Our student team enters one combat robot of the 30 lb class each season, and last season's fights showed what wins.
We need a new robot with four driven wheels, two forks in front and a drum spinner.

1. Quantity: one robot a year.
2. Mass: at most 13.61 kg, ready to fight. This is the class limit.
3. Size: it must fit our travel case, 670 × 420 × 230 mm inside, standing on its wheels, with forks on and at any height.
4. Supply: no more than 50.4 V with full batteries.
5. Spinner: at least 4.5 kJ stored, and nine tenths of full speed within 3 s from rest. Its blows should be spread over at least 100 mm of width.
6. Driving: at least 6 m/s, and it must still push with an opponent of 13.6 kg lying on top.
7. Forks: they reach at least 100 mm ahead of the spinner's teeth, and their tips stay on the floor when the robot pitches.
8. Loads: an opponent lying on one fork (133 N), prising one up (200 N), or ramming the side (400 N).
9. Turned on its back, it must drive on, with the teeth off the floor.
10. Duty: a match of 3 minutes on a flat steel floor.
11. Arena safety: a mechanical lock for the spinner, a hand switch and a light for each supply, and a stop when the radio signal is lost.
12. Live readings of voltage, current, speed and temperature during the match.
13. Pit work: any wheel or battery changed in 10 minutes with hand tools.

The maker is a small prototype shop for metal and plastic parts. It will not build dies or production moulds for a single robot, and the team assembles by hand.

**Design reasoning**

## What the class limit and the floor demand

Mass decides most choices. With its lid the robot comes out at 13.59 kg, which leaves 16 g.

At a friction of 1, the robot grips with 13.59 × 9.81 = 133 N, or 267 N with an opponent on top. The three given loads size forks, clevises and armour. The force of the spinner's own blow is unknown, so I let the belt slip and test the rest.

## Layout: a narrow box with the wheels outside

Two side plates, 185 mm apart, hold batteries and motors between them. Wheels and their belts run in 70 mm bays outside, behind side armour. The spinner sits in front between tall uprights.

| Choice | Taken | Rejected | Why it loses |
|---|---|---|---|
| Striker | two leaning blades on a small drum | full-width steel drum | 3 s allows about 0.0107 kg m². At 85 mm mean radius that is 1.5 kg, a tube 115 long with a 3 mm wall; a smaller, thicker drum hits more slowly |
| Wheel drive | one gearmotor a side, with belts | one per wheel | two more weigh 744 g; the belts and pulleys saved weigh about 250 g |
| Armour | HDPE, 12.7 mm | 7075 of equal size | about 357 cm³ a side, so 1.3 kg more in all |
| Spinner belt | ribbed | toothed | it cannot slip, so a hit reaches the motor |
| Forks | hinged | fixed | one degree of pitch about the rear axle lifts the tip 9.5 mm |

Each side is a rail and an upright, so a damaged upright is replaced alone. They half-lap within one 12.7 mm thickness. Two 6 mm dowels locate the lap, and a 0.3 mm gap at the seam keeps the cut edges out of it.

## Two leaning blades that want to stand up

The blades lean 13.7° in opposite senses, 68 mm apart at the axis. One pair of teeth therefore strikes 20 mm apart and the other 116 mm apart. The tips sweep a radius of 100 mm.

At speed each blade tries to stand upright with about 670 N m, an estimate. Four M8 rods at 18 kN each clamp the stack. With a face 88.9 mm outside and 40 mm inside, it stays shut up to 72 kN × (88.9² + 40²)/(8 × 88.9) = 960 N m.

The spinner turns on needle bearings on a fixed 22 mm shaft, whose head and screwed cap tie the uprights together. The bearings are rated for 12,000 rpm in grease and run at 10,445.

## Spinner drive

Twelve cells give 50.4 V. The motor makes 2.08 N m at 212 A, and the 4:1 belt turns that into 8.32 N m. With 0.0091 kg m² at 10,445 rpm (1,094 rad/s), the spinner stores ½ × 0.0091 × 1,094² = 5.4 kJ. Spin-up to 90% is estimated at 2.56 s.

The belt runs at 58 m/s, close to the limit for its kind. Without an idler it would wrap the motor pulley by only 150°. A roller on the back of the slack strand makes that 184°, and its eccentric spindle sets the tension. The pulley's outer end runs in a bearing for 60,000 rpm, against 47,880 unloaded.

## Four wheels at one surface speed

The rear wheels are 88.9 mm and the front ones 63.5 mm, which leaves room for the forks. A 30-tooth pulley drives 28 teeth at the rear and another drives 20 at the front: 30/28 × 88.9 = 30/20 × 63.5 = 95.25, so the treads do not fight each other.

Both sides together push 2 × 3.85/0.04445 = 173 N at rated torque and 346 N at peak. Grip needs 133 N alone and 267 N loaded. At 1,490 rpm the robot does 6.9 m/s.

A side blow closes 0.2 mm of float. It then passes through the axle spacers, whose necks meet inside the hub, and misses the balls. A ram on the armour's rear end levers up to 400 × 101.5/51.5 = 790 N onto the rear axle's spacers, and the necks' chamfered ends see 60 MPa. The gearbox shaft slides 1.5 mm in its end bearing for the same reason.

## Forks and armour

Each fork swings 15° down and 40° up on a 10 mm pin. An opponent lying midway along it, where it is about 22 mm deep, bends it with 133 × 169/4/(19.05 × 22²/6) = 3.7 MPa. Prised up with 200 N at 124 mm, its heel meets the clevis 13.5 mm above the pin with 200 × 124/13.5 = 1,840 N. The fork's body stays under 10 MPa. The heel is round there, with a radius of 46 mm. At a joint stiffness of about 760 MPa for HDPE on nylon, it flattens to 4 × √(1,840 × 46/(π × 19.05 × 760)) = 5.5 mm. Over 5.5 × 19.05 = 105 mm² that is 18 MPa on average and 22 in the middle, and HDPE yields at about 25. At the raised fork's tip, 159 mm ahead of the pin, the same prise makes 2,360 N and 25.5 MPa, so the heel must become wider or flatter.

Four titanium brackets a side hold the armour. If one bracket takes the whole ram, the front upper one fares worst: 400 × 25/(32 × 4²/6) = 117 MPa, against 275 MPa yield.

A pierced lithium pack burns, so a lid of clear 1.5 mm polycarbonate closes the top. It lies on the rails and on three seats of the bulkhead, and four M4 screws hold it. They go in dry, since thread locker cracks polycarbonate, and are checked for tightness before each match. A 10 mm hole over each switch lets the key in, and the lights show through. Lid and screws weigh 80 g. With plain armour the robot would then be 13 g over the limit, so a pocket of 86 × 30 mm, 6 deep, in each armour's inner face takes off 29 g in all. If the ram meets the 6.7 mm left there, it bends them with 400 × 30/4/(30 × 6.7²/6) = 13 MPa, and HDPE yields at about 25.

## Driving on its back

Ears on the uprights rise to 202 mm. Turned over, the robot rests on the ears and the rear treads, and the teeth clear the floor by about 3.8 mm. The right way up, the uprights reach down to 3 mm and the teeth to 5 mm, so the plates touch first.

## Pieces for a single robot

| Pieces | Material | Process and what it asks |
|---|---|---|
| Rails, uprights, bulkhead, rear wall, floor, motor mounts | 7075-T6 | laser; pockets and bores milled; edge threads in a jig |
| Armour, forks | HDPE | milled from sheet |
| Armour brackets | titanium grade 2 | cut, bent at 10 mm inside radius, then drilled |
| Clevises, hubs, drive pulleys, battery tray | PA12 | powder printed; hollows open to the bore |
| Treads | two-part urethane | cast round the hubs, into keyed pockets |
| Blades | wear steel 450 HB | laser; holes milled at the tilt |
| Drum, wedges, core, spinner and motor pulleys | 7075-T6 | turned, then milled or drilled as needed |
| Rods | 42CrMo4 | turned, threaded, hardened |
| Spinner shaft | 16MnCr5 | turned, case-hardened, ground |
| Thrust washers | phosphor bronze | turned |
| Fork pins, shaft cap, bearing blocks, idler parts, collars, small spacers | 7075-T6; fork and shaft spacers acetal | turned; some then milled, drilled or broached |
| Pack mat and buffer | foam | laser |
| Telemetry board | FR4 | etched and soldered |
| Lid | clear polycarbonate | milled from sheet |

Motors, gearboxes, bearings, belts, axle screws, batteries, controllers, switches, fuses, receiver and handset are bought.

## Two supplies, two switches

Two packs in series feed the spinner through a 200 A fuse, a screw switch and a 300 A controller. A third pack feeds both drive controllers through a 100 A fuse and its own switch. Each supply has a light. The telemetry board reads the controllers and powers the receiver, which sets all three to zero when the signal fails. The sixth core of the receiver's lead brings it the readings, and it sends them back to the handset, which shows them. Motor leads run under the deck and round the packs, and no lead crosses a moving joint.

## Assembly and pit work

Each rail gets its upright, dowels and gearmotor on the bench. The spinner motor hangs on the bulkhead, which joins the two sides; rear wall and loaded floor follow. Then come pulleys, clevises, armour and wheels. The balanced spinner enters from the front, and its shaft goes in from the right. Forks, batteries, the motors' plugs and the lid are last.

A wheel comes out upward once its one axle screw is drawn and its belt slipped off. A battery needs the lid off, and its straps and plug undone.

## Check against the brief

The scales, the fork heels, the spinner's energy and run-down, a loaded push, and a test hit on the current limit hold up the release.

- **One a year:** met; no dies or production moulds.
- **Mass:** 13.59 kg by calculation with the lid on. Only 16 g are left, too few to call it met. Weigh it.
- **Case:** met. It is 601 mm long with the forks level, 381 mm over screw heads and 205 mm over the teeth.
- **Voltage:** met, 50.4 V.
- **Spinner:** blow width met, 116 mm. The 5.4 kJ and 2.56 s are to be tested. At the packs' nominal 44.4 V only about 5.4 × (44.4/50.4)² = 4.2 kJ remain, under the 4.5 asked. If the team wants 4.5 all match long, the spinner needs more inertia, and the mass for it must come off elsewhere.
- **Driving:** 6.9 m/s and 346 N by calculation; to be tested. A loaded push of 267 N exceeds the rated 173 N, so time how long the motors bear it.
- **Fork reach:** met, 126 mm, with hinged tips that follow about 4.5° of pitch.
- **Loads:** 133 N and 400 N met by calculation. The 200 N prise is not shown at the fork's tip until the heel is changed. It rests on an assumed stiffness of the plastics, and is still to be tested.
- **On its back:** clearance met, 3.8 mm; driving to be tested.
- **Three minutes:** to be tested with the lid on, since it keeps heat in. The packs allow 44 A mean for the spinner and 28 A for the drive.
- **Safety:** an M8 screw through the left upright locks the spinner; switches and lights are fitted. Test the signal-loss stop. The spinner has no brake and coasts: time its run-down against the arena's rules, and add braking if it is too long.
- **Readings:** provided for; check that all four arrive. The board gathers them, and the receiver sends them back to the handset, which shows them.
- **10-minute changes:** to be tested.

These weak spots stay open. The 16 g left are soon used up, and more must come off the armour if the scales ask for it. The lid's screws lengthen a battery change. The 3 mm under the nose suits only a flat floor. The front hubs have 2.2 mm of nylon between bearing and tooth root; a loaded push must prove it, or they become aluminium and their added mass comes off elsewhere. The battery plugs' 350 A peak is less than the 400 A that the controller can pass in a hard hit. It is therefore set to pass no more than the 212 A that the spin-up counts on, and a test hit has to show that the limit holds.

design.py (build123d, millimetres) builds the pieces and their assembly, and ends with product, the parts list, where each made piece names the folder of its shop programs. Its other words: bodies: what moves as one, the first standing still; joins: how the copies of a body hold; joints: a tree, each at 0 in the pose drawn; stops: copies that meet at the end of a range; couples: gears, screws, belts and cables; rolls: how it runs on the floor; cables: drawn only; order: each copy with the way it comes from, and how far; show: about six seconds of the product at work; along: threaded on before the wire is fixed; beside: lies by the product; yearly: how many are made in a year; spec: the ratings, loads, sizes and flows of such a product; drives: what moves each axis; tolerances: datums, sizes and fits that matter, by piece. Part 1 of 3:

FILE: design.py
"""A 30 lb combat robot with four driven wheels, two forks and a drum spinner with two leaning blades.

+x is the robot's left and -y its front. Side views are drawn in u (forward from the rear axle) and v (up from the floor).
"""
import functools
import math

from build123d import *


RIGHT, LEFT = -1, 1
SIDES = (RIGHT, LEFT)
BASE = (Align.CENTER, Align.CENTER, Align.MIN)

# Metric screws, by size
PITCH = {3: 0.5, 4: 0.7, 5: 0.8, 6: 1.0, 8: 1.25}
TAP_DRILL = {3: 2.5, 4: 3.3, 5: 4.2, 6: 5.0, 8: 6.8}
CLEARANCE = {3: 3.4, 4: 4.5, 5: 5.5, 6: 6.6}
SINK = 2.24  # ISO 10642 head, in diameters
LEAD_IN = 0.4

# Widths
PLATE = 12.7
RAIL_IN = 92.5
BAY = 70
RAIL_OUT = RAIL_IN + PLATE
ARMOUR_IN = RAIL_OUT + BAY
ARMOUR_OUT = ARMOUR_IN + PLATE
BAY_MIDDLE = RAIL_OUT + BAY / 2

# Axes (u, v)
REAR_D, FRONT_D = 88.9, 63.5
REAR_AXLE = (0, REAR_D / 2)
FRONT_AXLE = (279.3, FRONT_D / 2)
GEARBOX = (119.2, 58.5)
MOTOR = (176, 55)
SPINNER = (319, 105)
FORK_PIN = (376, 46)

# The deck is the sloping top line of the rails; the slant is the lie of the bulkhead, measured from the spinner motor
BELLY, SKID = 9.5, 5.5
NOSE_SKID = 3  # under the shaft the uprights reach lower, and meet the floor 2 before the teeth would
DECK_V, DECK_ANGLE = 71, 10.3
SLANT_ANGLE = 128


def polar(radius, angle, centre=(0, 0)):
    return (centre[0] + radius * math.cos(math.radians(angle)), centre[1] + radius * math.sin(math.radians(angle)))


def deck(along, above=0):
    return polar(above, DECK_ANGLE + 90, polar(along, DECK_ANGLE, (0, DECK_V)))


def deck_at(u, above=0):
    return (u, DECK_V + u * math.tan(math.radians(DECK_ANGLE)) + above / math.cos(math.radians(DECK_ANGLE)))


def slant(up, ahead):
    return polar(ahead, SLANT_ANGLE - 90, polar(up, SLANT_ANGLE, MOTOR))


def crossing(a, b, c, d):
    """Where the line through a and b meets the line through c and d."""
    t = ((c[0] - a[0]) * (d[1] - c[1]) - (c[1] - a[1]) * (d[0] - c[0])) / ((b[0] - a[0]) * (d[1] - c[1]) - (b[1] - a[1]) * (d[0] - c[0]))
    return (a[0] + t * (b[0] - a[0]), a[1] + t * (b[1] - a[1]))


def slant_at(v, ahead):
    return crossing(slant(0, ahead), slant(1, ahead), (0, v), (1, v))


def slant_on_deck(ahead, above=0):
    return crossing(slant(0, ahead), slant(1, ahead), deck(0, above), deck(1, above))


# Rails and uprights
RAIL_REAR = -24.5
PAD_H = 4.8
REAR_PAD, FRONT_PAD = (81, 145), (171, 249)
BEAM = 16  # from the deck to windows and pockets
RAIL_WINDOW_U, RAIL_WINDOW_V = (35, 77), 23.5
TENON_V, TENON_PLAY, WALL_T = (33, 45), 0.3, 6.35
KEEL_U = (165, 173.5)
POCKET_U, POCKET_V, POCKET_AHEAD, POCKET_DEPTH, POCKET_CORNER, POCKET_FILLET = (140, 190), 25, 9, 9.5, 4.5, 3
BOSS_R, BOSS_HOLE, PLAIN_DEPTH = 17, 16, 9.5
REAR_POCKET = [(9, 24), (31, 24), deck_at(31, -9), deck_at(9, -9)]  # behind the rear wheel
GEARBOX_POCKET = [(82, 25), (135, 25), (135, 37), (97, 37), (97, 64), (82, 64)]  # in the rails' inner faces
INNER_POCKET = [(290, 13), (318, 13), (318, 81), (290, 81), (290, 67), (272, 67), (272, 55), (252, 55), (252, 43), (290, 43)]  # in the uprights' inner faces
SEAM, LAP_EDGE, LAP_TOP, LAP_CORNER, LAP_PLAY, LAP_T = 29, 12, 35, 6.5, 0.3, 5.5  # lap of rail and upright
RAIL_FRONT = SEAM - LAP_PLAY  # the rail's cut edge stays clear of the upright, so that only the dowels locate the lap
LAP_SCREWS = [slant(up, 20.5) for up in (26, 3, -18)]
LAP_DOWELS, DOWEL_D, DOWEL_L = [slant(14.5, 20.5), slant(-48.5, 19)], 6, 12  # they locate the lap and carry its shear
DOWEL_SEAT, DOWEL_POSITION = 5.98, 0.015  # an undersize dowel reamer, for a drive fit in aluminium
TENSIONER_STUD = slant(-38, 22)  # its screw is the fourth of the lap
COVER_HOLES = (2, 158)
GEARBOX_PILOT, GEARBOX_PCD = 20, 30
GEARBOX_SCREWS = [polar(GEARBOX_PCD / 2, DECK_ANGLE + a, GEARBOX) for a in (0, 180)]
NOSE_U, NOSE_KNEE, NOSE_CORNER = 351, (114, 30), 11
EAR_ROOT, EAR_ROOT_R, EAR_APEX = 282.5, 12, (268.7, 234)
EAR_R = 10.8
EAR_HOLE, LOBE_HOLE, EYE_D = (287, 184.5), (260, 64), 8.5
EAR_POCKET, EAR_POCKET_DEPTH, EAR_POCKET_CORNER, EAR_POCKET_FILLET = [(291.5, 178), (295.5, 128), (317, 136)], 5, 3.2, 2
UPRIGHT_WINDOW = [(214.5, 93.5, 5), (217, 67, 40), (230, 42, 12), (246, 34, 2), (246, 82, 14), (275, 73.5, 2), (286, 106.5, 9)]
SPARE_HOLES, SPARE_D = [polar(25, a, SPINNER) for a in (79, 161, 207, 333)], 4

# Bulkhead, in (across, up the slant), and the spinner motor's mounts
BULKHEAD_BACK, BULKHEAD_T = 30.5, 9.5
BULKHEAD_TOP, BULKHEAD_FOOT, BULKHEAD_PAD, BULKHEAD_NOTCH = 39, -81, 63.5, 6
MOTOR_WINDOW, BELT_WINDOW_FOOT, BELT_WINDOW_X, WINDOW_END, WINDOW_CORNER = (16, -19), -68, -54.5, 83, 5
LOW_WINDOWS, LOW_WINDOW_TOP = [(-47, 14), (22, 83)], -35
BULKHEAD_SCREWS = (24.5, -74.5)
MOUNT_X, RING_X, MOUNT_T, MOUNT_WEB, MOUNT_R, MOUNT_SPAN = -47, 17, 10, 5, 32, 54
MOTOR_D, MOTOR_L, MOTOR_PILOT, MOTOR_PCD, MOTOR_SHAFT, MOTOR_SHAFT_L, MOTOR_FLAT = 56, 92, 16, 30, 8, 29, 3.5

# Rear wall, in (across, v), and floor
WALL_TOP = deck_at(RAIL_REAR)[1]
WALL_WINDOWS, WALL_WINDOW_CORNER = [[(12, 53.5), (75, 28.5), (75, 53.5)], [(4, 24), (63, 24), (4, 46.5)]], 1.5
WALL_SCREWS_V, WALL_FLOOR_X = (21, 55), (-70, 0, 70)
FLOOR_T, FLOOR_FRONT = 1.5, 250
FLOOR_SCREWS_U = (-10, 28, 98, 148, 216)
LID_T, LID_PLAY, LID_FRONT, LID_KEYHOLE = 1.5, 0.4, 190, 10  # the front is measured along the deck

# Side armour and its titanium supports
ARMOUR_U, ARMOUR_REAR_V, ARMOUR_FRONT_V, ARMOUR_CHAMFER, ARMOUR_DROP = (-50, 350), 71.5, 75, 12.7, 6
ARMOUR_HUMP, ARMOUR_RAMP, ARMOUR_HUMP_FILLET = (78, 248), 11, 15
ARMOUR_NOTCH, ARMOUR_NOTCH_R = (171, 98), 24
ARMOUR_POCKET, ARMOUR_POCKET_DEPTH = [(82, 12), (168, 12), (168, 42), (82, 42)], 6  # in the inner faces, between the lower supports: it saves the weight of the lid
STRIP_T, STRIP_BEND = 4, 10
STRIP_DROP, SLOT_PLAY, STRIP_CORNER = 2.5, 0.1, 5
# start along the deck, width, and the two armour screws
REAR_SUPPORT = (89.5, 46, [(96.5, 62.5), (128, 72.5)])
FRONT_SUPPORT = (208, 32, [(213, 83), (230, 83)])
SUPPORT_EDGE = 8
LOW_SUPPORTS_U, LOW_SUPPORT_W, LOW_SCREW_V, LOW_SCREW_SPAN = (60, 189.5), 31, 30, 17

# Clevises and forks
CLEVIS_V, CLEVIS_REAR, CLEVIS_WEB, CLEVIS_ARM, LUG_T = (11, 77), 320.5, (345, 356), 12.5, 16.5
LUG_OUTLINE = [(364, 77), (392.5, 63.5), (399.5, 46), (395, 31), (371, 11)]
CLEVIS_BROW, LUG_NOSE_R, LUG_FOOT_R = 10, 4, 15
CLEVIS_SCREWS = [(334, 39.75 + k * 17.25) for k in (-1, 0, 1)]
INSERT_D, INSERT_L = 6.4, 9.5  # the hole for an M5 heat-set insert with a knurl of 7.1
FORK_T, FORK_RANGE, FORK_REACH, FORK_EDGE = 19.05, (-15, 40), 169, 1
FORK_BACK = [(27, 25.5), (47, 19)]  # from the pin
FORK_BELLY = [(124, -40.5), (78, -23), (44, -14), (14, -20.5)]
FORK_HEELS = (17.5, -15)  # they meet the clevis web at the ends of the swing
PIN_D, LUG_BORE, FORK_BORE, PIN_STAND, CLIP_GROOVE, CLIP_T = 10, 10.3, 10.2, 12, 8, 1
FORK_SPACER_BORE, FORK_SPACER_D, FORK_SPACER_L = 10.2, 16, 8.5

# Wheels and their HTD 5M belts
BELT_PITCH, BELT_W, BELT_BACK, PITCH_LINE = 5, 15, 1.5, 0.57
DRIVE_TEETH, REAR_TEETH, FRONT_TEETH = 30, 28, 20
TEETH_W, FLANGE_T, FLANGE_H, GROOVE_R, GROOVE_DEPTH = 17, 1.5, 2, 1.65, 2.2
TREAD_W, HUB_L = 25.4, 48
REAR_RIM, FRONT_RIM = 74, 50
KEY_COUNT, KEY_W, KEY_L, KEY_DEPTH = 8, 9, 14, 3  # pockets in which the tread is cast
AXLE_D, AXLE_L, AXLE_SINK, AXLE_HEAD, AXLE_THREAD_L = 8, 80, 1.7, (13, 5.5), 11  # ISO 7379 shoulder screw
WHEEL_BEARING = (10, 13.8, 22, 6)  # 6900: bore, inner ring, outside, width
END_BEARING = (8, 11.5, 19, 6)  # 698, at the outer ends of the gearboxes' shafts and the motor pulley
HUB_SEAT = 21.92  # pressed in, and captive between the hub's shoulder and the axle's spacers
RAIL_SEAT, RAIL_SEAT_L = 19.02, 6.5  # the outboard bearing floats in the rail, and draws out with the motor for a change of belt
HUB_WALL, HUB_SPOKES = 3, 6  # the rim is hollow between spokes, and open to the bore
HUB_BORE, SPACER_D, SHORT_SPACER, LONG_SPACER, END_FLOAT = 18, 13, 7, 15, 0.1
HEX_AF, HEX_PLAY, SHAFT_SPACER_D = 12.7, 0.15, 19
PULLEY_HOLE, PULLEY_HOLE_PCD = 8, 29  # six in each drive pulley
SHAFT_FLOAT = 1.5  # the gearbox shaft slides in its end bearing, so that the armour can give without loading either
BLOCK_D, BLOCK_L, BLOCK_SINK, BLOCK_PLAY, BLOCK_SEAT, BLOCK_RELIEF = 23, 13, 2, 0.1, 18.99, (16, SHAFT_FLOAT)  # it carries the gearbox shaft's end in the armour
BLOCK_PCD, BLOCK_TURN, BLOCK_THREAD, BLOCK_GRIP, BLOCK_HEAD_BORE = 16, -20, 6, 5, 6
COLLAR_D, COLLAR_T, RING_SHOULDER = 18, 2, 11  # the shoulder touches only the inner ring of a 698
GEARBOX_D, GEARBOX_L, DRIVE_MOTOR_D, DRIVE_MOTOR_L, GEARBOX_COLLAR = 38, 26, 35, 36, 17
DRIVE_PULLEY_L = TEETH_W + 2 * FLANGE_T
REAR_HUB_X = RAIL_OUT + SHORT_SPACER
FRONT_HUB_X = ARMOUR_IN - SHORT_SPACER
REAR_BELT_X = REAR_HUB_X + HUB_L - DRIVE_PULLEY_L / 2
FRONT_BELT_X = FRONT_HUB_X - HUB_L + DRIVE_PULLEY_L / 2
HEX_END = REAR_HUB_X + HUB_L
BLOCK_X = ARMOUR_IN + BLOCK_SINK - BLOCK_L
BLOCK_SCREWS = [polar(BLOCK_PCD / 2, BLOCK_TURN + a, GEARBOX) for a in (0, 180)]

# Spinner: its own y points to the wide pair of teeth
SPINNER_TURN, SPINNER_X = 47, 7.5
BLADE_T, BLADE_TILT, BLADE_HALF_GAP = 11, 13.7, 34  # plate of 11, not 1/2 in, gives the spinner its 0.0091 kg m2
BLADE_TIP, BLADE_ROOT, BLADE_ROOT_R = (13.4, 100.5), (17, 75.5), 6
BLADE_BACK = [(46, 84), (63, 53), (51.5, -24), (38, -43)]
BLADE_WINDOW, BLADE_WINDOW_R = [(17, 53), (40, 73), (49.5, 30)], 4.5
DRUM_D, WEDGE_THIN = 88.9, 2.5
SCOOP_L, SCOOP_W = 64, 24
# The two scoops (angle, floor) and the two bores (angle, diameter) are unequal, so that the stack is in balance
SCOOPS, DRUM_BORES, DRUM_BORE_PCD = [(-30, 22.5), (150, 22)], [(60, 13.7), (240, 18)], 64
ROD_D, ROD_HOLE, ROD_PCD, ROD_L, ROD_THREAD, ROD_ANGLES = 8, 8.2, 62, 160, 22, (30, 90, 210, 270)
# The weapon lock is an M8 screw, run through the left upright into a free hole of the wedge: it holds the spinner within 2 degrees, and its thread keeps it in
LOCK_D, LOCK_L, LOCK_HOLE, LOCK_AT = 8, 50, 9, polar(ROD_PCD / 2, 145, SPINNER)
CORE_D, CORE_BORE, CORE_PRESS, CORE_PLAY, CORE_SEAT_L = 40, 28, 0.08, 0.04, 30
CORE_COLLAR, CORE_COLLAR_L, DRUM_STEP = 41.6, 2, 43  # the core is pressed in until its collar meets a step in the drum
CORE_HOLLOW, CORE_SHOULDER = 34, 3  # between the bearings' shoulders
CORE_STAND = 2.5  # beyond the pulley, so that only the core meets the thrust washer whatever the blades' thickness
SHAFT_HEAD, SHAFT_FLATS, SHAFT_HEAD_L, SHAFT_EYE = 26, 22.6, 4, 8
SHAFT_D, SHAFT_BORE, SHAFT_BORE_L, SHAFT_THREAD_L, SHAFT_RELIEF = 22, 14.5, 170, 14.5, (21.4, 1.5)
CAP_D, CAP_T, CAP_THREAD, CAP_PITCH, CAP_L, CAP_KEY, CAP_RELIEF = 32, 4, 16, 1.5, 12, 8, (13.8, 2.5)
CAP_SEAT_D, CAP_SINK = 33, 0.6  # the seats of cap and head are cut to size from the uprights' inner faces, so that the spinner keeps its float whatever the plate's thickness
NEEDLE_D, NEEDLE_L, NEEDLE_SEAT, NEEDLE_SINK = 30, 20, 29.97, 0.7  # NK22/20 in a P6 bore
THRUST_D, THRUST_BORE, THRUST_T, THRUST_SINK, THRUST_PRESS = 40, 22.2, 3, 1.5, 0.08  # bronze washers, pressed into the uprights
SPINNER_FLOAT = 0.3  # at each end
CORE_END = RAIL_IN + THRUST_SINK - THRUST_T - SPINNER_FLOAT
PULLEY_FACE = CORE_END - CORE_STAND
DRUM_HALF = BLADE_HALF_GAP - BLADE_T / 2 / math.cos(math.radians(BLADE_TILT))
WEDGE_MIDDLE = WEDGE_THIN + DRUM_D / 2 * math.tan(math.radians(BLADE_TILT))
STACK_HALF = 2 * BLADE_HALF_GAP - DRUM_HALF + WEDGE_MIDDLE

# Spinner drive: ten-rib PJ belt, 4 to 1 on the belt's cords. It runs at 58 m/s, and is set to 320 N a strand
RIBS, RIB_PITCH, RIB_ANGLE, RIB_DEPTH, RIB_ROOT, RIB_BELT_T, RIB_BELT_X = 10, 2.34, 40, 2.1, 0.5, 2, -75  # ISO 9982 profile PJ
BIG_PULLEY_D, BIG_PULLEY_W, BIG_HUB_D, BIG_RIM, BIG_RECESS, NUT_BORE, NUT_BORE_DEPTH = 103, 30, 50, 4.5, 15, 18, 10.5
BIG_POCKET_PCD, BIG_POCKET_W, BIG_POCKET_ARC, BIG_POCKET_FLOOR = 72, 17, 44, 3  # two, between the rods
BIG_PULLEY_L = PULLEY_FACE + SPINNER_X - STACK_HALF
SMALL_PULLEY_D, SMALL_PULLEY_W, SMALL_HUB_D, SMALL_HUB_L, SMALL_BORE_L, SMALL_START = 24, 27, 20, 8.5, 26, -53
# One roller presses on the back of the slack strand, and wraps the belt 184 degrees round the motor's pulley; it turns at 22,000 rpm
ROLLER_D, ROLLER_L, ROLLER_BORE, ROLLER_SEAT, ROLLER_BEARING = 50, 26, 23, 25.985, (17, 19.9, 26, 5)  # 6803 ZZ in an N7 bore
ROLLER_HUB, ROLLER_RIM, ROLLER_WEB = 31, 2, 3
ECCENTRIC, SPINDLE_HEAD, SPINDLE_HEAD_L, SPINDLE_FLATS = 4, 19.8, 7, 17
TENSIONER_TURN = 25  # half way: the eccentric gives the belt a path of 517.5 to 524
TENSIONER = polar(ECCENTRIC, TENSIONER_TURN, TENSIONER_STUD)
ROLLER_STAND = RAIL_IN + RIB_BELT_X - ROLLER_L / 2
SPINDLE_L = ROLLER_STAND + ROLLER_L + SPINDLE_HEAD_L

# Electrics: (across, along, high), and their places (u, x)
TRAY_FLOOR, TRAY_WALL, TRAY_H, TRAY_BOSS, TRAY_BOSS_H, TRAY_PILOT = 1.4, 2.5, 23, 7, 12, 2.2
FOAM, FOAM_H, MAT_T = 3, 20, 2  # round and under the packs
SPINNER_PACK, SPINNER_PACKS_AT = (103, 44, 35), [(29.5, 37.5), (76.5, 37.5)]
DRIVE_PACK, DRIVE_PACK_AT = (72, 39, 35), (79, -53)
SPINNER_ESC, SPINNER_ESC_AT, SPINNER_ESC_SCREWS = (72, 52, 35), (3, -56), (58, 38)
FUSE, FUSE_AT, FUSE_STUDS, FUSE_SCREWS = (72, 19, 30), (39.5, -56), 50, 60
DRIVE_ESC, DRIVE_ESCS_AT, DRIVE_ESC_SCREWS = (16, 40, 24), [(129, -23), (129, 23)], 30
SWITCH, SPINNER_SWITCH_AT, DRIVE_SWITCH_AT, SWITCH_SCREWS, SWITCH_STUDS = (34, 20, 19), (-13.5, 30), (127, 0), 24, 24
CASE_THREAD = 8  # M3, in the undersides of controllers, fuse holder and switches
RECEIVER, RECEIVER_AT = (33, 20, 10), (-13.5, 69)
LIGHT, LIGHT_AT = (10, 10, 8), (-13.5, 6)
BOARD_SOCKETS = {"power": (10.5, 19), "left": (1, 19), "right": (-9.5, 19), "spinner": (-7.5, 12), "receiver": (6, 12)}
BOARD, BOARD_AT, BOARD_CORNER, BOARD_HOLES, BOARD_HOLE, STANDOFF_L = (32, 92, 1.6), (172, 73), 2, (24, 84), 3.2, 8
PLUG, PLUG_LEADS, SOCKET_L, PLUG_NOSE, SPINNER_SOCKET_X, DRIVE_SOCKET_X = (18, 24, 12), 10, 14, (9, 20, 8), 43, -75  # QS8
TERMINAL, SPINNER_TERMINALS_U = 8, (22, 1.5)
BULLET_D, BULLET_L, SLEEVE_D, SLEEVE_OVER = 5.4, 30, 6.6, 2  # the sleeve covers the mated plug, and runs on over both leads
SLEEVE_L = BULLET_L + 2 * SLEEVE_OVER
STANDOFF_FLATS = 5.5
DRIVE_FUSE, LEAD_FUSE = (12, 8, 41), (4, 12)
LOOM_U, LOOM_X, LOOM_V, LOOM_PITCH, CLIP_WALL, CLIP_W, CLIPS_X = -20.5, 89.8, 56.8, 5.3, 1.4, 12, (3, 55)  # the spinner motor's leads, along the left rail and the rear wall
STRAP_W, STRAP_T, STRAP_LANE, SPINNER_STRAPS_X, DRIVE_STRAP_X = 20, 1.2, 22, (-1, 70), -38
PACK_V = BELLY + TRAY_FLOOR + MAT_T


def rounded(corners):
    """A polygon whose corners are (x, y) or (x, y, radius)."""
    with BuildSketch() as shape:
        Polygon(*[corner[:2] for corner in corners], align=None)
        for corner in corners:
            if len(corner) > 2:
                fillet(shape.vertices().sort_by_distance((*corner[:2], 0))[0], corner[2])
    return shape.sketch


def bore(at, along, d, depth):
    with Locations(Plane(at, z_dir=along)):
        Cylinder(d / 2, depth, align=BASE, mode=Mode.SUBTRACT)


def sink(at, along, d, angle=90):
    """A countersink, d across at the face."""
    with Locations(Plane(at, z_dir=along)):
        Cone(d / 2, 0, d / 2 / math.tan(math.radians(angle / 2)), align=BASE, mode=Mode.SUBTRACT)


def tapped(at, along, size, depth):
    """A blind thread, and the tap drill's hole that runs three pitches on."""
    bore(at, along, size, depth)
    bore(at, along, TAP_DRILL[size], depth + 3 * PITCH[size])


def through(places, d):
    for x, y in places:
        bore((x, y, -30), (0, 0, 1), d, 130)


def seat(at, along, d, depth):
    """A bore with a lead-in."""
    bore(at, along, d, depth)
    sink(at, along, d + 2 * LEAD_IN) if depth > d / 2 + LEAD_IN else lead_in(at, along, d)


def lead_in(at, along, d):
    with Locations(Plane(at, z_dir=along)):
        Cone(d / 2 + LEAD_IN, d / 2, LEAD_IN, align=BASE, mode=Mode.SUBTRACT)


def pocket(outline, top, depth, radius):
    """A pocket with a filleted floor, as a solid to take away."""
    with BuildPart() as room:
        extrude(outline.moved(Pos(0, 0, top - depth)), depth, dir=(0, 0, 1))
        fillet(room.edges().group_by(Axis.Z)[0], radius)
    return room.part


def turned(profile):
    """A solid of revolution about z, from (radius, z) corners."""
    with BuildPart() as solid:
        with BuildSketch(Plane.XZ):
            Polygon(*profile, align=None)
        revolve(axis=Axis.Z)
    return solid.part


def tube_profile(inside, outside, length, edge=0.3):
    a, b = inside / 2, outside / 2
    return [(a + edge, 0), (b - edge, 0), (b, edge), (b, length - edge), (b - edge, length), (a + edge, length), (a, length - edge), (a, edge)]


# ---------------------------------------------------------------- frame
# Rails, uprights and armour are drawn for the right side: z = 0 is the inner face.

DECK_DOWN = (*polar(1, DECK_ANGLE - 90), 0)


def support_screws(support):
    """Where the two sunk screws of an upper support enter the pad."""
    start, width, _ = support
    return [deck(start + width / 2 + k * (width / 2 - SUPPORT_EDGE), PAD_H) for k in (-1, 1)]


def support_slot(support):
    start, width, _ = support
    with BuildSketch() as slot:
        with Locations(deck(start + width / 2, -STRIP_DROP - STRIP_T / 2)):
            SlotCenterToCenter(width, STRIP_T + 2 * SLOT_PLAY, rotation=DECK_ANGLE)
    return slot.sketch


SUPPORT_THREAD = 22


def support_seat(support):
    """The slot for an upper support's end, and the two screw holes that cross it."""
    extrude(support_slot(support), PLATE, mode=Mode.SUBTRACT)
    for u, v in support_screws(support):
        tapped((u, v, PLATE / 2), DECK_DOWN, 4, SUPPORT_THREAD)
        bore((u, v, PLATE / 2), DECK_DOWN, CLEARANCE[4], PAD_H + STRIP_DROP + 1)
        sink((u, v, PLATE / 2), DECK_DOWN, SINK * 4)


def rail_edge_holes():
    """Tapped holes in a rail's edges: place, direction, size, depth."""
    low = [u + k * LOW_SCREW_SPAN / 2 for u in LOW_SUPPORTS_U for k in (-1, 1)]
    return ([((u, BELLY, PLATE / 2), (0, 1, 0), 4, depth) for places, depth in ((FLOOR_SCREWS_U, 9.8), (low, 9.2)) for u in places]
            + [((RAIL_REAR, v, PLATE / 2), (1, 0, 0), 4, 11) for v in WALL_SCREWS_V]
            + [((*deck(along), PLATE / 2), DECK_DOWN, 4, 8) for along in COVER_HOLES])


def rail_blank():
    with BuildSketch() as blank:
        add(rounded([
            (RAIL_REAR, BELLY), (KEEL_U[0], BELLY), (KEEL_U[0], SKID), (KEEL_U[1], SKID), (KEEL_U[1], BELLY), slant_at(BELLY, RAIL_FRONT),
            slant_on_deck(RAIL_FRONT, PAD_H), deck(FRONT_PAD[0], PAD_H), deck(FRONT_PAD[0]), deck(REAR_PAD[1]), deck(REAR_PAD[1], PAD_H),
            deck(REAR_PAD[0], PAD_H), deck(REAR_PAD[0]), deck_at(RAIL_REAR),
            (RAIL_REAR, TENON_V[1]), (RAIL_REAR - WALL_T, TENON_V[1]), (RAIL_REAR - WALL_T, TENON_V[0]), (RAIL_REAR, TENON_V[0])]))
        rear, front = RAIL_WINDOW_U
        add(rounded([(rear, RAIL_WINDOW_V, 3), (front, RAIL_WINDOW_V, 3), (*deck_at(front, -BEAM), 3), (*deck_at(rear, -BEAM), 3)]), mode=Mode.SUBTRACT)
    return blank.sketch


def rail_pocket():
    rear, front = POCKET_U
    with BuildSketch() as shape:
        Polygon((rear, POCKET_V), (front, POCKET_V), (front, MOTOR[1]), slant(0, POCKET_AHEAD),
                slant_on_deck(POCKET_AHEAD, -BEAM), deck_at(rear, -BEAM), align=None)
        with Locations(MOTOR):
            Circle(BOSS_R, mode=Mode.SUBTRACT)
        fillet(shape.vertices(), POCKET_CORNER)
    return shape.sketch


def plain_pocket(corners):
    return rounded([(*corner, POCKET_CORNER) for corner in corners])


def lap_recess(beyond=0):
    """The part of the rail's thickness that the upright's tongue takes."""
    edge, top = LAP_EDGE - LAP_PLAY, LAP_TOP + LAP_PLAY
    return rounded([slant_at(BELLY - 1 - beyond, edge), slant_at(BELLY - 1 - beyond, SEAM + 1 + beyond), slant(top, SEAM + 1 + beyond), (*slant(top, edge), LAP_CORNER)])


def rail(side):
    with BuildPart() as part:
        extrude(rail_blank(), PLATE)
        add(pocket(rail_pocket(), PLATE, POCKET_DEPTH, POCKET_FILLET), mode=Mode.SUBTRACT)
        extrude(plain_pocket(REAR_POCKET).moved(Pos(0, 0, PLATE)), -PLAIN_DEPTH, mode=Mode.SUBTRACT)
        extrude(plain_pocket(GEARBOX_POCKET), PLAIN_DEPTH, dir=(0, 0, 1), mode=Mode.SUBTRACT)
        extrude(lap_recess(), LAP_T, mode=Mode.SUBTRACT)
        through([*LAP_SCREWS, TENSIONER_STUD, REAR_AXLE], 6)
        through(LAP_DOWELS, DOWEL_SEAT)
        seat((*REAR_AXLE, PLATE), (0, 0, -1), AXLE_D, AXLE_SINK)
        through([GEARBOX], GEARBOX_PILOT)
        lead_in((*GEARBOX, 0), (0, 0, 1), GEARBOX_PILOT)
        through(GEARBOX_SCREWS, CLEARANCE[4])
        through([MOTOR], BOSS_HOLE)
        if side == RIGHT:  # the motor pulley's outboard 698 bearing
            seat((*MOTOR, 0), (0, 0, 1), RAIL_SEAT, RAIL_SEAT_L)
        support_seat(REAR_SUPPORT)
        for hole in rail_edge_holes():
            tapped(*hole)
    return part.part


def mirrored(shape):
    with BuildPart() as part:
        mirror(shape, about=Plane.XY)
    return part.part


def make_right_rail():
    return rail(RIGHT)


def make_left_rail():
    return mirrored(rail(LEFT))


def upright_blank():
    with BuildSketch() as blank:
        add(rounded([
            slant_at(BELLY, LAP_EDGE), (FLOOR_FRONT + 3, BELLY), (FLOOR_FRONT + 7, SKID), (SPINNER[0], NOSE_SKID), (NOSE_U, NOSE_SKID, NOSE_CORNER),
            (NOSE_U, *NOSE_KNEE), (*EAR_APEX, EAR_R), (*deck_at(EAR_ROOT), EAR_ROOT_R),
            deck(FRONT_PAD[1]), deck(FRONT_PAD[1], PAD_H), slant_on_deck(SEAM, PAD_H), slant(LAP_TOP, SEAM), (*slant(LAP_TOP, LAP_EDGE), LAP_CORNER)]))
        add(rounded(UPRIGHT_WINDOW), mode=Mode.SUBTRACT)
    return blank.sketch


def lap_step(beyond=0):
    """The part of the upright's thickness that the rail takes."""
    top = LAP_TOP + 1 + beyond
    return rounded([slant_at(BELLY - 1 - beyond, LAP_EDGE - 1 - beyond), slant_at(BELLY - 1 - beyond, SEAM), slant(top, SEAM), slant(top, LAP_EDGE - 1 - beyond)])


def ear_pocket():
    return rounded([(*corner, EAR_POCKET_CORNER) for corner in EAR_POCKET])


def shaft_key():
    """The right upright's recess, which holds the shaft's head by its two flats."""
    with BuildSketch() as recess:
        with Locations(SPINNER):
            Circle(SHAFT_HEAD / 2)
            Rectangle(SHAFT_FLATS, 2 * SHAFT_HEAD, mode=Mode.INTERSECT)
        fillet(recess.vertices(), 3.2)
    return recess.sketch


BULKHEAD_HOLES = [slant(up, BULKHEAD_BACK + BULKHEAD_T / 2) for up in BULKHEAD_SCREWS]


def upright(side):
    with BuildPart() as part:
        extrude(upright_blank(), PLATE)
        extrude(lap_step().moved(Pos(0, 0, LAP_T)), PLATE, mode=Mode.SUBTRACT)
        add(pocket(ear_pocket(), PLATE, EAR_POCKET_DEPTH, EAR_POCKET_FILLET), mode=Mode.SUBTRACT)
        extrude(plain_pocket(INNER_POCKET), PLAIN_DEPTH, mode=Mode.SUBTRACT)
        through([*LAP_SCREWS, TENSIONER_STUD], CLEARANCE[6])
        through(LAP_DOWELS, DOWEL_SEAT)
        for dowel in LAP_DOWELS:
            lead_in((*dowel, 0), (0, 0, 1), DOWEL_SEAT)
        through([*BULKHEAD_HOLES, *CLEVIS_SCREWS], CLEARANCE[5])
        through([FRONT_AXLE], 6)
        through(SPARE_HOLES, SPARE_D)
        through([EAR_HOLE, LOBE_HOLE], EYE_D)
        seat((*FRONT_AXLE, PLATE), (0, 0, -1), AXLE_D, AXLE_SINK)
        through([SPINNER], SHAFT_D)
        seat((*SPINNER, 0), (0, 0, 1), THRUST_D, THRUST_SINK)
        if side == RIGHT:
            extrude(shaft_key().moved(Pos(0, 0, PLATE)), -SHAFT_HEAD_L, mode=Mode.SUBTRACT)
            chamfer(part.faces().sort_by(Axis.Z)[-1].inner_wires().sort_by_distance((*SPINNER, PLATE))[0].edges(), LEAD_IN)
        else:
            lead_in((*SPINNER, THRUST_SINK), (0, 0, 1), SHAFT_D)
            bore((*SPINNER, PLATE), (0, 0, -1), CAP_SEAT_D, CAP_SINK)
            through([LOCK_AT], LOCK_D)
        support_seat(FRONT_SUPPORT)
    return part.part


def make_right_upright():
    return upright(RIGHT)


def make_left_upright():
    return mirrored(upright(LEFT))


def bulkhead_blank():
    top, low = MOTOR_WINDOW
    r = WINDOW_CORNER
    with BuildSketch() as blank:
        add(rounded([
            (-RAIL_IN, BULKHEAD_FOOT), (RAIL_IN, BULKHEAD_FOOT), (RAIL_IN, BULKHEAD_TOP), (-RAIL_IN, BULKHEAD_TOP), (-RAIL_IN, top),
            (WINDOW_END, top, r), (WINDOW_END, low, r), (BELT_WINDOW_X, low, r), (BELT_WINDOW_X, BELT_WINDOW_FOOT, r), (-RAIL_IN, BELT_WINDOW_FOOT)]))
        for a, b in LOW_WINDOWS:
            with Locations(((a + b) / 2, (LOW_WINDOW_TOP + BELT_WINDOW_FOOT) / 2)):
                RectangleRounded(b - a, LOW_WINDOW_TOP - BELT_WINDOW_FOOT, r, mode=Mode.SUBTRACT)
    return blank.sketch


MOUNT_HOLES = [(x, k * MOUNT_SPAN / 2) for x in (MOUNT_X, RING_X) for k in (-1, 1)]
COVER_SEATS = [(-RAIL_IN, -BULKHEAD_PAD), (-BULKHEAD_NOTCH, BULKHEAD_NOTCH), (BULKHEAD_PAD, RAIL_IN)]
SEAT_ANGLE = SLANT_ANGLE - 90 - DECK_ANGLE
SEAT_BACK = math.dist(slant(0, BULKHEAD_BACK), slant_on_deck(BULKHEAD_BACK))  # where the deck meets the bulkhead's back


def bulkhead_edge_holes():
    return [((side * RAIL_IN, up, BULKHEAD_T / 2), (-side, 0, 0), 5, 14) for side in SIDES for up in BULKHEAD_SCREWS]


def make_bulkhead():
    with BuildPart() as part:
        extrude(bulkhead_blank(), BULKHEAD_T)
        for a, b in COVER_SEATS:  # level with the deck
            with Locations(Location(((a + b) / 2, SEAT_BACK, 0), (SEAT_ANGLE, 0, 0))):
                Box(b - a, 20, 40, align=(Align.CENTER, Align.MIN, Align.CENTER), mode=Mode.SUBTRACT)
        through(MOUNT_HOLES, CLEARANCE[5])
        for x, y in MOUNT_HOLES:
            sink((x, y, BULKHEAD_T), (0, 0, -1), SINK * 5)
        for hole in bulkhead_edge_holes():
            tapped(*hole)
    return part.part


def mount_blank():
    """Its flat, toward +x, lies on the bulkhead."""
    with BuildSketch() as blank:
        Circle(MOUNT_R)
        Rectangle(2 * MOUNT_R, 2 * MOUNT_R, align=(Align.MAX, Align.CENTER), mode=Mode.INTERSECT)
        Rectangle(BULKHEAD_BACK, 2 * MOUNT_R, align=(Align.MIN, Align.CENTER))
    return blank.sketch


def mount_edge_holes():
    return [((BULKHEAD_BACK, k * MOUNT_SPAN / 2, MOUNT_T / 2), (-1, 0, 0), 5, 11.8) for k in (-1, 1)]


MOTOR_HOLES = [polar(MOTOR_PCD / 2, 45 + 90 * k) for k in range(4)]


def make_motor_mount():
    with BuildPart() as part:
        extrude(mount_blank(), MOUNT_T)
        seat((0, 0, 0), (0, 0, 1), MOTOR_D, MOUNT_T - MOUNT_WEB)
        through([(0, 0)], MOTOR_PILOT)
        through(MOTOR_HOLES, CLEARANCE[4])
        for hole in mount_edge_holes():
            tapped(*hole)
    return part.part


def make_motor_ring():
    with BuildPart() as part:
        extrude(mount_blank(), MOUNT_T)
        seat((0, 0, 0), (0, 0, 1), MOTOR_D, MOUNT_T)
        for hole in mount_edge_holes():
            tapped(*hole)
    return part.part


def rear_wall_blank():
    notch = [(RAIL_OUT, BELLY), (RAIL_OUT, TENON_V[0] - TENON_PLAY), (RAIL_IN - TENON_PLAY, TENON_V[0] - TENON_PLAY),
             (RAIL_IN - TENON_PLAY, TENON_V[1] + TENON_PLAY), (RAIL_OUT, TENON_V[1] + TENON_PLAY), (RAIL_OUT, WALL_TOP)]
    with BuildSketch() as blank:
        Polygon(*notch, *[(-x, v) for x, v in reversed(notch)], align=None)
        for side in SIDES:
            for window in WALL_WINDOWS:
                add(rounded([(side * x, v, WALL_WINDOW_CORNER) for x, v in window]), mode=Mode.SUBTRACT)
    return blank.sketch


WALL_HOLES = [(side * (RAIL_IN + PLATE / 2), v) for side in SIDES for v in WALL_SCREWS_V]


def wall_edge_holes():
    return [((x, BELLY, WALL_T / 2), (0, 1, 0), 3, 7.5) for x in WALL_FLOOR_X]


def make_rear_wall():
    with BuildPart() as part:
        extrude(rear_wall_blank(), WALL_T)
        through(WALL_HOLES, CLEARANCE[4])
        for hole in wall_edge_holes():
            tapped(*hole)
    return part.part


def plan(u, x):
    """A place on the floor plate."""
    return (x, -u)


def span(size, *places):
    """From the rear of the first box to the front of the last."""
    return places[0][0] - size[1] / 2, places[-1][0] + size[1] / 2


STRAPS = [(x, span(SPINNER_PACK, *SPINNER_PACKS_AT)) for x in SPINNER_STRAPS_X] + [(DRIVE_STRAP_X, span(DRIVE_PACK, DRIVE_PACK_AT))]
RAIL_SCREWS = [plan(u, side * (RAIL_IN + PLATE / 2)) for side in SIDES for u in FLOOR_SCREWS_U]
WALL_SCREWS = [plan(RAIL_REAR - WALL_T / 2, x) for x in WALL_FLOOR_X]
TRAY_REACH = FOAM + TRAY_WALL
TRAY_SCREWS = [plan(u, x + k * (STRAP_LANE + TRAY_BOSS) / 2) for x, (rear, front) in STRAPS for u in (rear - TRAY_REACH - 0.8, front + TRAY_REACH + 0.8) for k in (-1, 1)]
SWITCH_HOLES = ([plan(SPINNER_SWITCH_AT[0], SPINNER_SWITCH_AT[1] + k * SWITCH_SCREWS / 2) for k in (-1, 1)]
                + [plan(DRIVE_SWITCH_AT[0] + k * SWITCH_SCREWS / 2, DRIVE_SWITCH_AT[1]) for k in (-1, 1)])
SPINNER_ESC_FEET = [(i * SPINNER_ESC_SCREWS[0] / 2, j * SPINNER_ESC_SCREWS[1] / 2) for i in (-1, 1) for j in (-1, 1)]
FUSE_FEET, SWITCH_FEET = [[(k * pitch / 2, 0) for k in (-1, 1)] for pitch in (FUSE_SCREWS, SWITCH_SCREWS)]
DRIVE_ESC_FEET = [(0, k * DRIVE_ESC_SCREWS / 2) for k in (-1, 1)]
CASE_HOLES = [plan(u - y, middle + x) for feet, (u, middle) in ((SPINNER_ESC_FEET, SPINNER_ESC_AT), (FUSE_FEET, FUSE_AT), *[(DRIVE_ESC_FEET, at) for at in DRIVE_ESCS_AT]) for x, y in feet]
BOARD_SCREWS = [(i * BOARD_HOLES[0] / 2, j * BOARD_HOLES[1] / 2) for i in (-1, 1) for j in (-1, 1)]
STANDOFFS = [plan(BOARD_AT[0] - y, BOARD_AT[1] + x) for x, y in BOARD_SCREWS]


def floor_blank():
    rear = RAIL_REAR - WALL_T
    gaps = [(LOW_SUPPORTS_U[0] - LOW_SUPPORT_W / 2, LOW_SUPPORTS_U[0] + LOW_SUPPORT_W / 2), (KEEL_U[0], LOW_SUPPORTS_U[1] + LOW_SUPPORT_W / 2)]
    with BuildSketch() as blank:
        with Locations(plan((rear + FLOOR_FRONT) / 2, 0)):
            RectangleRounded(2 * RAIL_OUT, FLOOR_FRONT - rear, 2)
        for a, b in gaps:  # for the lower supports and the rails' keels
            with Locations([plan((a + b) / 2, side * RAIL_OUT) for side in SIDES]):
                Rectangle(2 * PLATE + 0.6, b - a + 0.6, mode=Mode.SUBTRACT)
        with Locations(RAIL_SCREWS):
            Circle(CLEARANCE[4] / 2, mode=Mode.SUBTRACT)
        with Locations(*WALL_SCREWS, *TRAY_SCREWS, *SWITCH_HOLES, *CASE_HOLES, *STANDOFFS):
            Circle(CLEARANCE[3] / 2, mode=Mode.SUBTRACT)
    return blank.sketch


def make_floor():
    with BuildPart() as part:
        extrude(floor_blank(), FLOOR_T)
    return part.part


LID_SCREWS = [plan(along, side * (RAIL_IN + PLATE / 2)) for side in SIDES for along in COVER_HOLES]
LID_KEYHOLES = [plan(u / math.cos(math.radians(DECK_ANGLE)), x) for u, x in (SPINNER_SWITCH_AT, DRIVE_SWITCH_AT)]


def lid_blank():
    """Seen from above, with the deck rising toward -y. It goes round the rails' pads, and its three tongues lie on the bulkhead's seats."""
    play = LID_PLAY
    side, inside, notch, pad = RAIL_OUT - play, RAIL_IN - play, BULKHEAD_NOTCH - play, BULKHEAD_PAD + play
    rear = RAIL_REAR / math.cos(math.radians(DECK_ANGLE))
    front = math.dist(deck(0, LID_T), slant_on_deck(BULKHEAD_BACK, LID_T)) - play
    half = [(notch, -LID_FRONT), (notch, -front, 1), (pad, -front, 1), (pad, -LID_FRONT), (inside, -LID_FRONT),
            (inside, play - FRONT_PAD[0], 1), (side, play - FRONT_PAD[0]), (side, -play - REAR_PAD[1]), (inside, -play - REAR_PAD[1], 1),
            (inside, play - REAR_PAD[0], 1), (side, play - REAR_PAD[0]), (side, -rear)]
    with BuildSketch() as blank:
        add(rounded([*half, *[(-x, *rest) for x, *rest in reversed(half)]]))
        with Locations(*LID_SCREWS):
            Circle(CLEARANCE[4] / 2, mode=Mode.SUBTRACT)
        with Locations(*LID_KEYHOLES):
            Circle(LID_KEYHOLE / 2, mode=Mode.SUBTRACT)
    return blank.sketch


def make_lid():
    with BuildPart() as part:
        extrude(lid_blank(), LID_T, dir=(0, 0, 1))
    return part.part


# ---------------------------------------------------------------- armour

LOW_SCREWS = [(u + k * LOW_SCREW_SPAN / 2, LOW_SCREW_V) for u in LOW_SUPPORTS_U for k in (-1, 1)]
SUPPORT_BOLTS = [*REAR_SUPPORT[2], *FRONT_SUPPORT[2], *LOW_SCREWS]
AXLE_SEAT = AXLE_L - AXLE_SINK - BAY  # armour left under an axle's head
AXLE_BORE = AXLE_HEAD[0] + 0.5


def armour_blank():
    (rear, front), (hump, brow) = ARMOUR_U, ARMOUR_HUMP
    with BuildSketch() as blank:
        add(rounded([
            (rear, SKID), (front, SKID), (front, ARMOUR_FRONT_V), (brow, ARMOUR_FRONT_V, ARMOUR_HUMP_FILLET), deck_at(brow, -ARMOUR_DROP), deck_at(hump, -ARMOUR_DROP),
            (hump - ARMOUR_RAMP, ARMOUR_REAR_V, 8), (rear + ARMOUR_CHAMFER, ARMOUR_REAR_V), (rear, ARMOUR_REAR_V - ARMOUR_CHAMFER)]))
        with Locations(ARMOUR_NOTCH):
            Circle(ARMOUR_NOTCH_R, mode=Mode.SUBTRACT)
    return blank.sketch


def armour():
    with BuildPart() as part:
        extrude(armour_blank(), PLATE)
        through([*SUPPORT_BOLTS, *CLEVIS_SCREWS], CLEARANCE[5])
        extrude(plain_pocket(ARMOUR_POCKET), ARMOUR_POCKET_DEPTH, dir=(0, 0, 1), mode=Mode.SUBTRACT)
        seat((*GEARBOX, 0), (0, 0, 1), BLOCK_D, BLOCK_SINK)
        through(BLOCK_SCREWS, CLEARANCE[3])
        for screw in BLOCK_SCREWS:
            bore((*screw, BLOCK_SINK + BLOCK_GRIP), (0, 0, 1), BLOCK_HEAD_BORE, PLATE)
        through([REAR_AXLE, FRONT_AXLE], AXLE_D + 0.1)
        for axle in (REAR_AXLE, FRONT_AXLE):
            bore((*axle, AXLE_SEAT), (0, 0, 1), AXLE_BORE, PLATE)
    return part.part


def make_right_armour():
    return armour()


def make_left_armour():
    return mirrored(armour())


# Upper supports are drawn for the right side: x along the deck from their rear edge, y = 0 their top face, z outward from the rail's inner face.
STRIP_L = ARMOUR_IN - RAIL_IN
LEG_NOTCH = BLOCK_D + 0.6  # in the rear support, round the bearing block


def on_support(support, point):
    """A point (u, v) in a support's own x and y."""
    origin = deck(support[0], -STRIP_DROP)
    return polar(math.dist(point, origin), math.degrees(math.atan2(point[1] - origin[1], point[0] - origin[0])) - DECK_ANGLE)


def leg_corners(support):
    """The leg hangs plumb from the end of the bend."""
    _, width, bolts = support
    top = -STRIP_BEND - STRIP_T
    foot = min(on_support(support, bolt)[1] for bolt in bolts) - SUPPORT_EDGE
    lean = (foot - top) * math.tan(math.radians(DECK_ANGLE))
    return [(0, top), (lean, foot, STRIP_CORNER), (width + lean, foot, STRIP_CORNER), (width, top)]


def tab_holes(support):
    return [SUPPORT_EDGE, support[1] - SUPPORT_EDGE]


def bent_strip(length, radius):
    """The flat of a strip and its bend, seen from the edge: the outside runs along x to length, and turns toward +y."""
    outer = radius + STRIP_T
    with BuildSketch() as section:
        with Locations((length - outer, outer)):
            Circle(outer)
            Circle(radius, mode=Mode.SUBTRACT)
            Rectangle(outer, outer, align=(Align.MIN, Align.MAX), mode=Mode.INTERSECT)
        Rectangle(length - outer, STRIP_T, align=Align.MIN)
    return section.sketch


def upper_support(support):
    _, width, bolts = support
    with BuildPart() as part:
        extrude(Plane(x_dir=(0, 0, 1), z_dir=(1, 0, 0), origin=(0, 0, 0)) * bent_strip(STRIP_L, STRIP_BEND), width, dir=(1, 0, 0))
        extrude(rounded(leg_corners(support)).moved(Pos(0, 0, STRIP_L - STRIP_T)), STRIP_T, dir=(0, 0, 1))
        through([on_support(support, bolt) for bolt in bolts], CLEARANCE[5])
        if support is REAR_SUPPORT:
            through([on_support(support, GEARBOX)], LEG_NOTCH)
        for x in tab_holes(support):
            bore((x, 0, PLATE / 2), (0, -1, 0), CLEARANCE[4], STRIP_T)
    return part.part


def make_right_rear_support():
    return upper_support(REAR_SUPPORT)


def make_left_rear_support():
    return mirrored(upper_support(REAR_SUPPORT))


def make_right_front_support():
    return upper_support(FRONT_SUPPORT)


def make_left_front_support():
    return mirrored(upper_support(FRONT_SUPPORT))


LOW_LEG = LOW_SCREW_V + SUPPORT_EDGE - SKID


def make_lower_support():
    """x across its width from the middle, y = 0 its underside, z outward from the rail's inner face."""
    half, knee = LOW_SUPPORT_W / 2, STRIP_BEND + STRIP_T
    with BuildPart() as part:
        extrude(Plane(x_dir=(0, 0, 1), z_dir=(-1, 0, 0), origin=(0, 0, 0)) * bent_strip(STRIP_L, STRIP_BEND), half, both=True)
        leg = rounded([(-half, knee), (half, knee), (half, LOW_LEG, STRIP_CORNER), (-half, LOW_LEG, STRIP_CORNER)])
        extrude(leg.moved(Pos(0, 0, STRIP_L - STRIP_T)), STRIP_T, dir=(0, 0, 1))
        for x in (-LOW_SCREW_SPAN / 2, LOW_SCREW_SPAN / 2):
            through([(x, LOW_SCREW_V - SKID)], CLEARANCE[5])
            bore((x, 0, PLATE / 2), (0, 1, 0), CLEARANCE[4], STRIP_T)
            sink((x, 0, PLATE / 2), (0, 1, 0), SINK * 4)
    return part.part

# ---------------------------------------------------------------- forks

def make_clevis():
    """Drawn in u and v; z = 0 is the middle of the wheel bay."""
    low, high = CLEVIS_V
    root, nose, front, chin, foot = LUG_OUTLINE
    with BuildPart() as part:
        with BuildSketch() as side_view:
            with BuildLine():
                Polyline(chin, foot, (CLEVIS_REAR, low), (CLEVIS_REAR, high), root, nose)
                ThreePointArc(nose, front, chin)
            make_face()
            for corner, radius in ((nose, LUG_NOSE_R), (chin, LUG_NOSE_R), (foot, LUG_FOOT_R)):
                fillet(side_view.vertices().sort_by_distance((*corner, 0))[0], radius)
        extrude(amount=BAY / 2, both=True)
        with BuildSketch():  # between the lugs
            Polygon((CLEVIS_WEB[1], low), (front[0] + 5, low), (front[0] + 5, high), (root[0] - 1, high), (CLEVIS_WEB[1], high - CLEVIS_BROW), align=None)
        extrude(amount=BAY / 2 - LUG_T, both=True, mode=Mode.SUBTRACT)
        with Locations((CLEVIS_WEB[0], (low + high) / 2, 0)):  # between the arms
            Box(CLEVIS_WEB[0] - CLEVIS_REAR, high - low, BAY - 2 * CLEVIS_ARM, align=(Align.MAX, Align.CENTER, Align.CENTER), mode=Mode.SUBTRACT)
        bore((*FORK_PIN, -BAY / 2), (0, 0, 1), LUG_BORE, BAY)
        for side in SIDES:
            lead_in((*FORK_PIN, side * BAY / 2), (0, 0, -side), LUG_BORE)
            for screw in CLEVIS_SCREWS:
                seat((*screw, side * BAY / 2), (0, 0, -side), INSERT_D, INSERT_L + 1.5)
    return part.part


def fork_blank():
    """About the pin, with the chisel tip on the floor."""
    web, floor = CLEVIS_WEB[1] + 0.02 - FORK_PIN[0], -FORK_PIN[1]
    upper, lower = [polar(math.hypot(web, heel), math.degrees(math.atan2(heel, web)) - swing) for heel, swing in zip(FORK_HEELS, FORK_RANGE[::-1])]
    with BuildSketch() as blank:
        with BuildLine():
            ThreePointArc(upper, *FORK_BACK)
            Polyline(FORK_BACK[1], (FORK_REACH, floor + FORK_EDGE), (FORK_REACH, floor))
            sole = ThreePointArc((FORK_REACH, floor), *FORK_BELLY[:2])
            arch = TangentArc(FORK_BELLY[1], FORK_BELLY[3], tangent=sole % 1)
            TangentArc(FORK_BELLY[3], lower, tangent=arch % 1)
            ThreePointArc(lower, (web + 3, 0), upper)
        make_face()
    return blank.sketch


def make_fork():
    with BuildPart() as part:
        extrude(fork_blank(), FORK_T, dir=(0, 0, 1))
        through([(0, 0)], FORK_BORE)
    return part.part


PIN_L = BAY + 2 * PIN_STAND
CLIP_AT = BAY / 2 + 0.3


def make_fork_pin():
    r, groove, end = PIN_D / 2, CLIP_GROOVE / 2, PIN_L / 2
    half = [(r, CLIP_AT), (groove, CLIP_AT), (groove, CLIP_AT + CLIP_T + 0.05), (r, CLIP_AT + CLIP_T + 0.05), (r, end - 0.8), (r - 0.8, end), (0, end)]  # DIN 6799 grooves
    return turned([(x, -z) for x, z in reversed(half)] + half)


def make_fork_spacer():
    return turned(tube_profile(FORK_SPACER_BORE, FORK_SPACER_D, FORK_SPACER_L))


# ---------------------------------------------------------------- drive

def tip_radius(teeth):
    return teeth * BELT_PITCH / math.tau - PITCH_LINE


def timing_pulley(teeth):
    """HTD 5M teeth between two flanges, from z = 0."""
    r = tip_radius(teeth)
    with BuildPart() as part:
        Cylinder(r + FLANGE_H, DRIVE_PULLEY_L, align=BASE)
        with BuildSketch(Plane.XY.offset(FLANGE_T)):
            Circle(r + 2 * FLANGE_H)
            Circle(r, mode=Mode.SUBTRACT)
            with PolarLocations(r - GROOVE_DEPTH + GROOVE_R + 1, teeth):
                SlotCenterToCenter(2, 2 * GROOVE_R)
        extrude(amount=TEETH_W, mode=Mode.SUBTRACT)
    return part.part


def make_drive_pulley():
    with BuildPart() as part:
        add(timing_pulley(DRIVE_TEETH))
        with BuildSketch():  # 1/2 in hexagon of the gearbox
            RegularPolygon(HEX_AF / 2 + HEX_PLAY, 6, major_radius=False)
            with PolarLocations(PULLEY_HOLE_PCD / 2, 6, 30):
                Circle(PULLEY_HOLE / 2)
        extrude(amount=DRIVE_PULLEY_L, mode=Mode.SUBTRACT)
    return part.part


def rim(d):
    """The seat of a tread."""
    with BuildPart() as part:
        Cylinder(d / 2, TREAD_W, align=BASE)
        with Locations((0, 0, TREAD_W / 2)), PolarLocations(d / 2, KEY_COUNT):
            Box(2 * KEY_DEPTH, KEY_W, KEY_L, mode=Mode.SUBTRACT)
    return part.part


def hub_hollow(rim_d):
    start, boss, outside = WHEEL_BEARING[3] + HUB_WALL, WHEEL_BEARING[2] / 2 + HUB_WALL, rim_d / 2 - KEY_DEPTH - HUB_WALL
    with BuildPart() as room:
        add(turned([(HUB_BORE / 2 - 1, start), (boss, start), (boss, HUB_WALL), (outside, HUB_WALL), (outside, TREAD_W - HUB_WALL), (HUB_BORE / 2 - 1, TREAD_W - HUB_WALL)]))
        with PolarLocations(0, HUB_SPOKES):
            Box(rim_d, HUB_WALL, TREAD_W, align=(Align.MIN, Align.CENTER, Align.MIN), mode=Mode.SUBTRACT)
    return room.part


def wheel_hub(rim_d, teeth):
    flange, neck = tip_radius(teeth) + FLANGE_H, HUB_L - DRIVE_PULLEY_L - TREAD_W
    with BuildPart() as part:
        add(rim(rim_d))
        with Locations((0, 0, TREAD_W)):
            Cone(flange + neck, flange, neck, align=BASE)
        with Locations((0, 0, TREAD_W + neck)):
            add(timing_pulley(teeth))
        through([(0, 0)], HUB_BORE)
        add(hub_hollow(rim_d), mode=Mode.SUBTRACT)
        seat((0, 0, 0), (0, 0, 1), HUB_SEAT, WHEEL_BEARING[3])
        seat((0, 0, HUB_L), (0, 0, -1), HUB_SEAT, WHEEL_BEARING[3])
    return part.part


def make_rear_hub():
    return wheel_hub(REAR_RIM, REAR_TEETH)


def make_front_hub():
    return wheel_hub(FRONT_RIM, FRONT_TEETH)


def tread(d, rim_d):
    with BuildPart() as part:
        Cylinder(d / 2, TREAD_W, align=BASE)
        fillet(part.edges().filter_by(GeomType.CIRCLE), 0.8)
        add(rim(rim_d), mode=Mode.SUBTRACT)
    return part.part


def make_rear_tread():
    return tread(REAR_D, REAR_RIM)


def make_front_tread():
    return tread(FRONT_D, FRONT_RIM)


SPACER_BORE = AXLE_D + 0.2
SPIGOT_D, SPIGOT_L = WHEEL_BEARING[0] + 0.005, WHEEL_BEARING[3] - 0.5  # k5
NECK_D, NECK_L, NECK_EDGE = 9.9, HUB_L / 2, 0.1  # the two spacers' necks meet in the hub's middle, and take a blow on the armour past the balls


def spacer_outside(room):
    """From the neck's end; z = 0 is the shoulder on the bearing's inner ring."""
    neck, spigot, r, end = NECK_D / 2, SPIGOT_D / 2, SPACER_D / 2, room - END_FLOAT
    return [(neck - NECK_EDGE, -NECK_L), (neck, NECK_EDGE - NECK_L), (neck, -SPIGOT_L), (spigot, 0.3 - SPIGOT_L), (spigot, 0), (r, 0), (r, end - LEAD_IN), (r - LEAD_IN, end)]


def axle_spacer(room):
    """Its spigot is pressed into the bearing, so that a wheel goes into its bay as one piece."""
    r, end = SPACER_BORE / 2, room - END_FLOAT
    return turned([*spacer_outside(room), (r + 0.3, end), (r, end - 0.3), (r, 0.3 - NECK_L), (r + 0.3, -NECK_L)])


def make_short_spacer():
    return axle_spacer(SHORT_SPACER)


def make_long_spacer():
    return axle_spacer(LONG_SPACER)


SHAFT_SPACER_BORE = 14.8  # over the corners of the hexagon


def make_shaft_spacer():
    return turned(tube_profile(SHAFT_SPACER_BORE, SHAFT_SPACER_D, LONG_SPACER))


COLLAR_BORE, COLLAR_L = END_BEARING[0] + 0.1, BLOCK_X - HEX_END - SHAFT_FLOAT


def collar_outside():
    """From the bearing's end; z = 0 lies on the pulley."""
    return [(RING_SHOULDER / 2, COLLAR_L), (RING_SHOULDER / 2, COLLAR_T), (COLLAR_D / 2, COLLAR_T), (COLLAR_D / 2, 0)]


def make_shaft_collar():
    r = COLLAR_BORE / 2
    return turned([*collar_outside(), (r + 0.3, 0), (r, 0.3), (r, COLLAR_L - 0.3), (r + 0.3, COLLAR_L)])


BLOCK_HOLES = [(k * BLOCK_PCD / 2, 0) for k in (-1, 1)]


def block_inside():
    r, width, relief = BLOCK_SEAT / 2, END_BEARING[3], BLOCK_RELIEF[0] / 2
    return [(r + LEAD_IN, 0), (r, LEAD_IN), (r, width), (relief, width), (relief, width + BLOCK_RELIEF[1])]
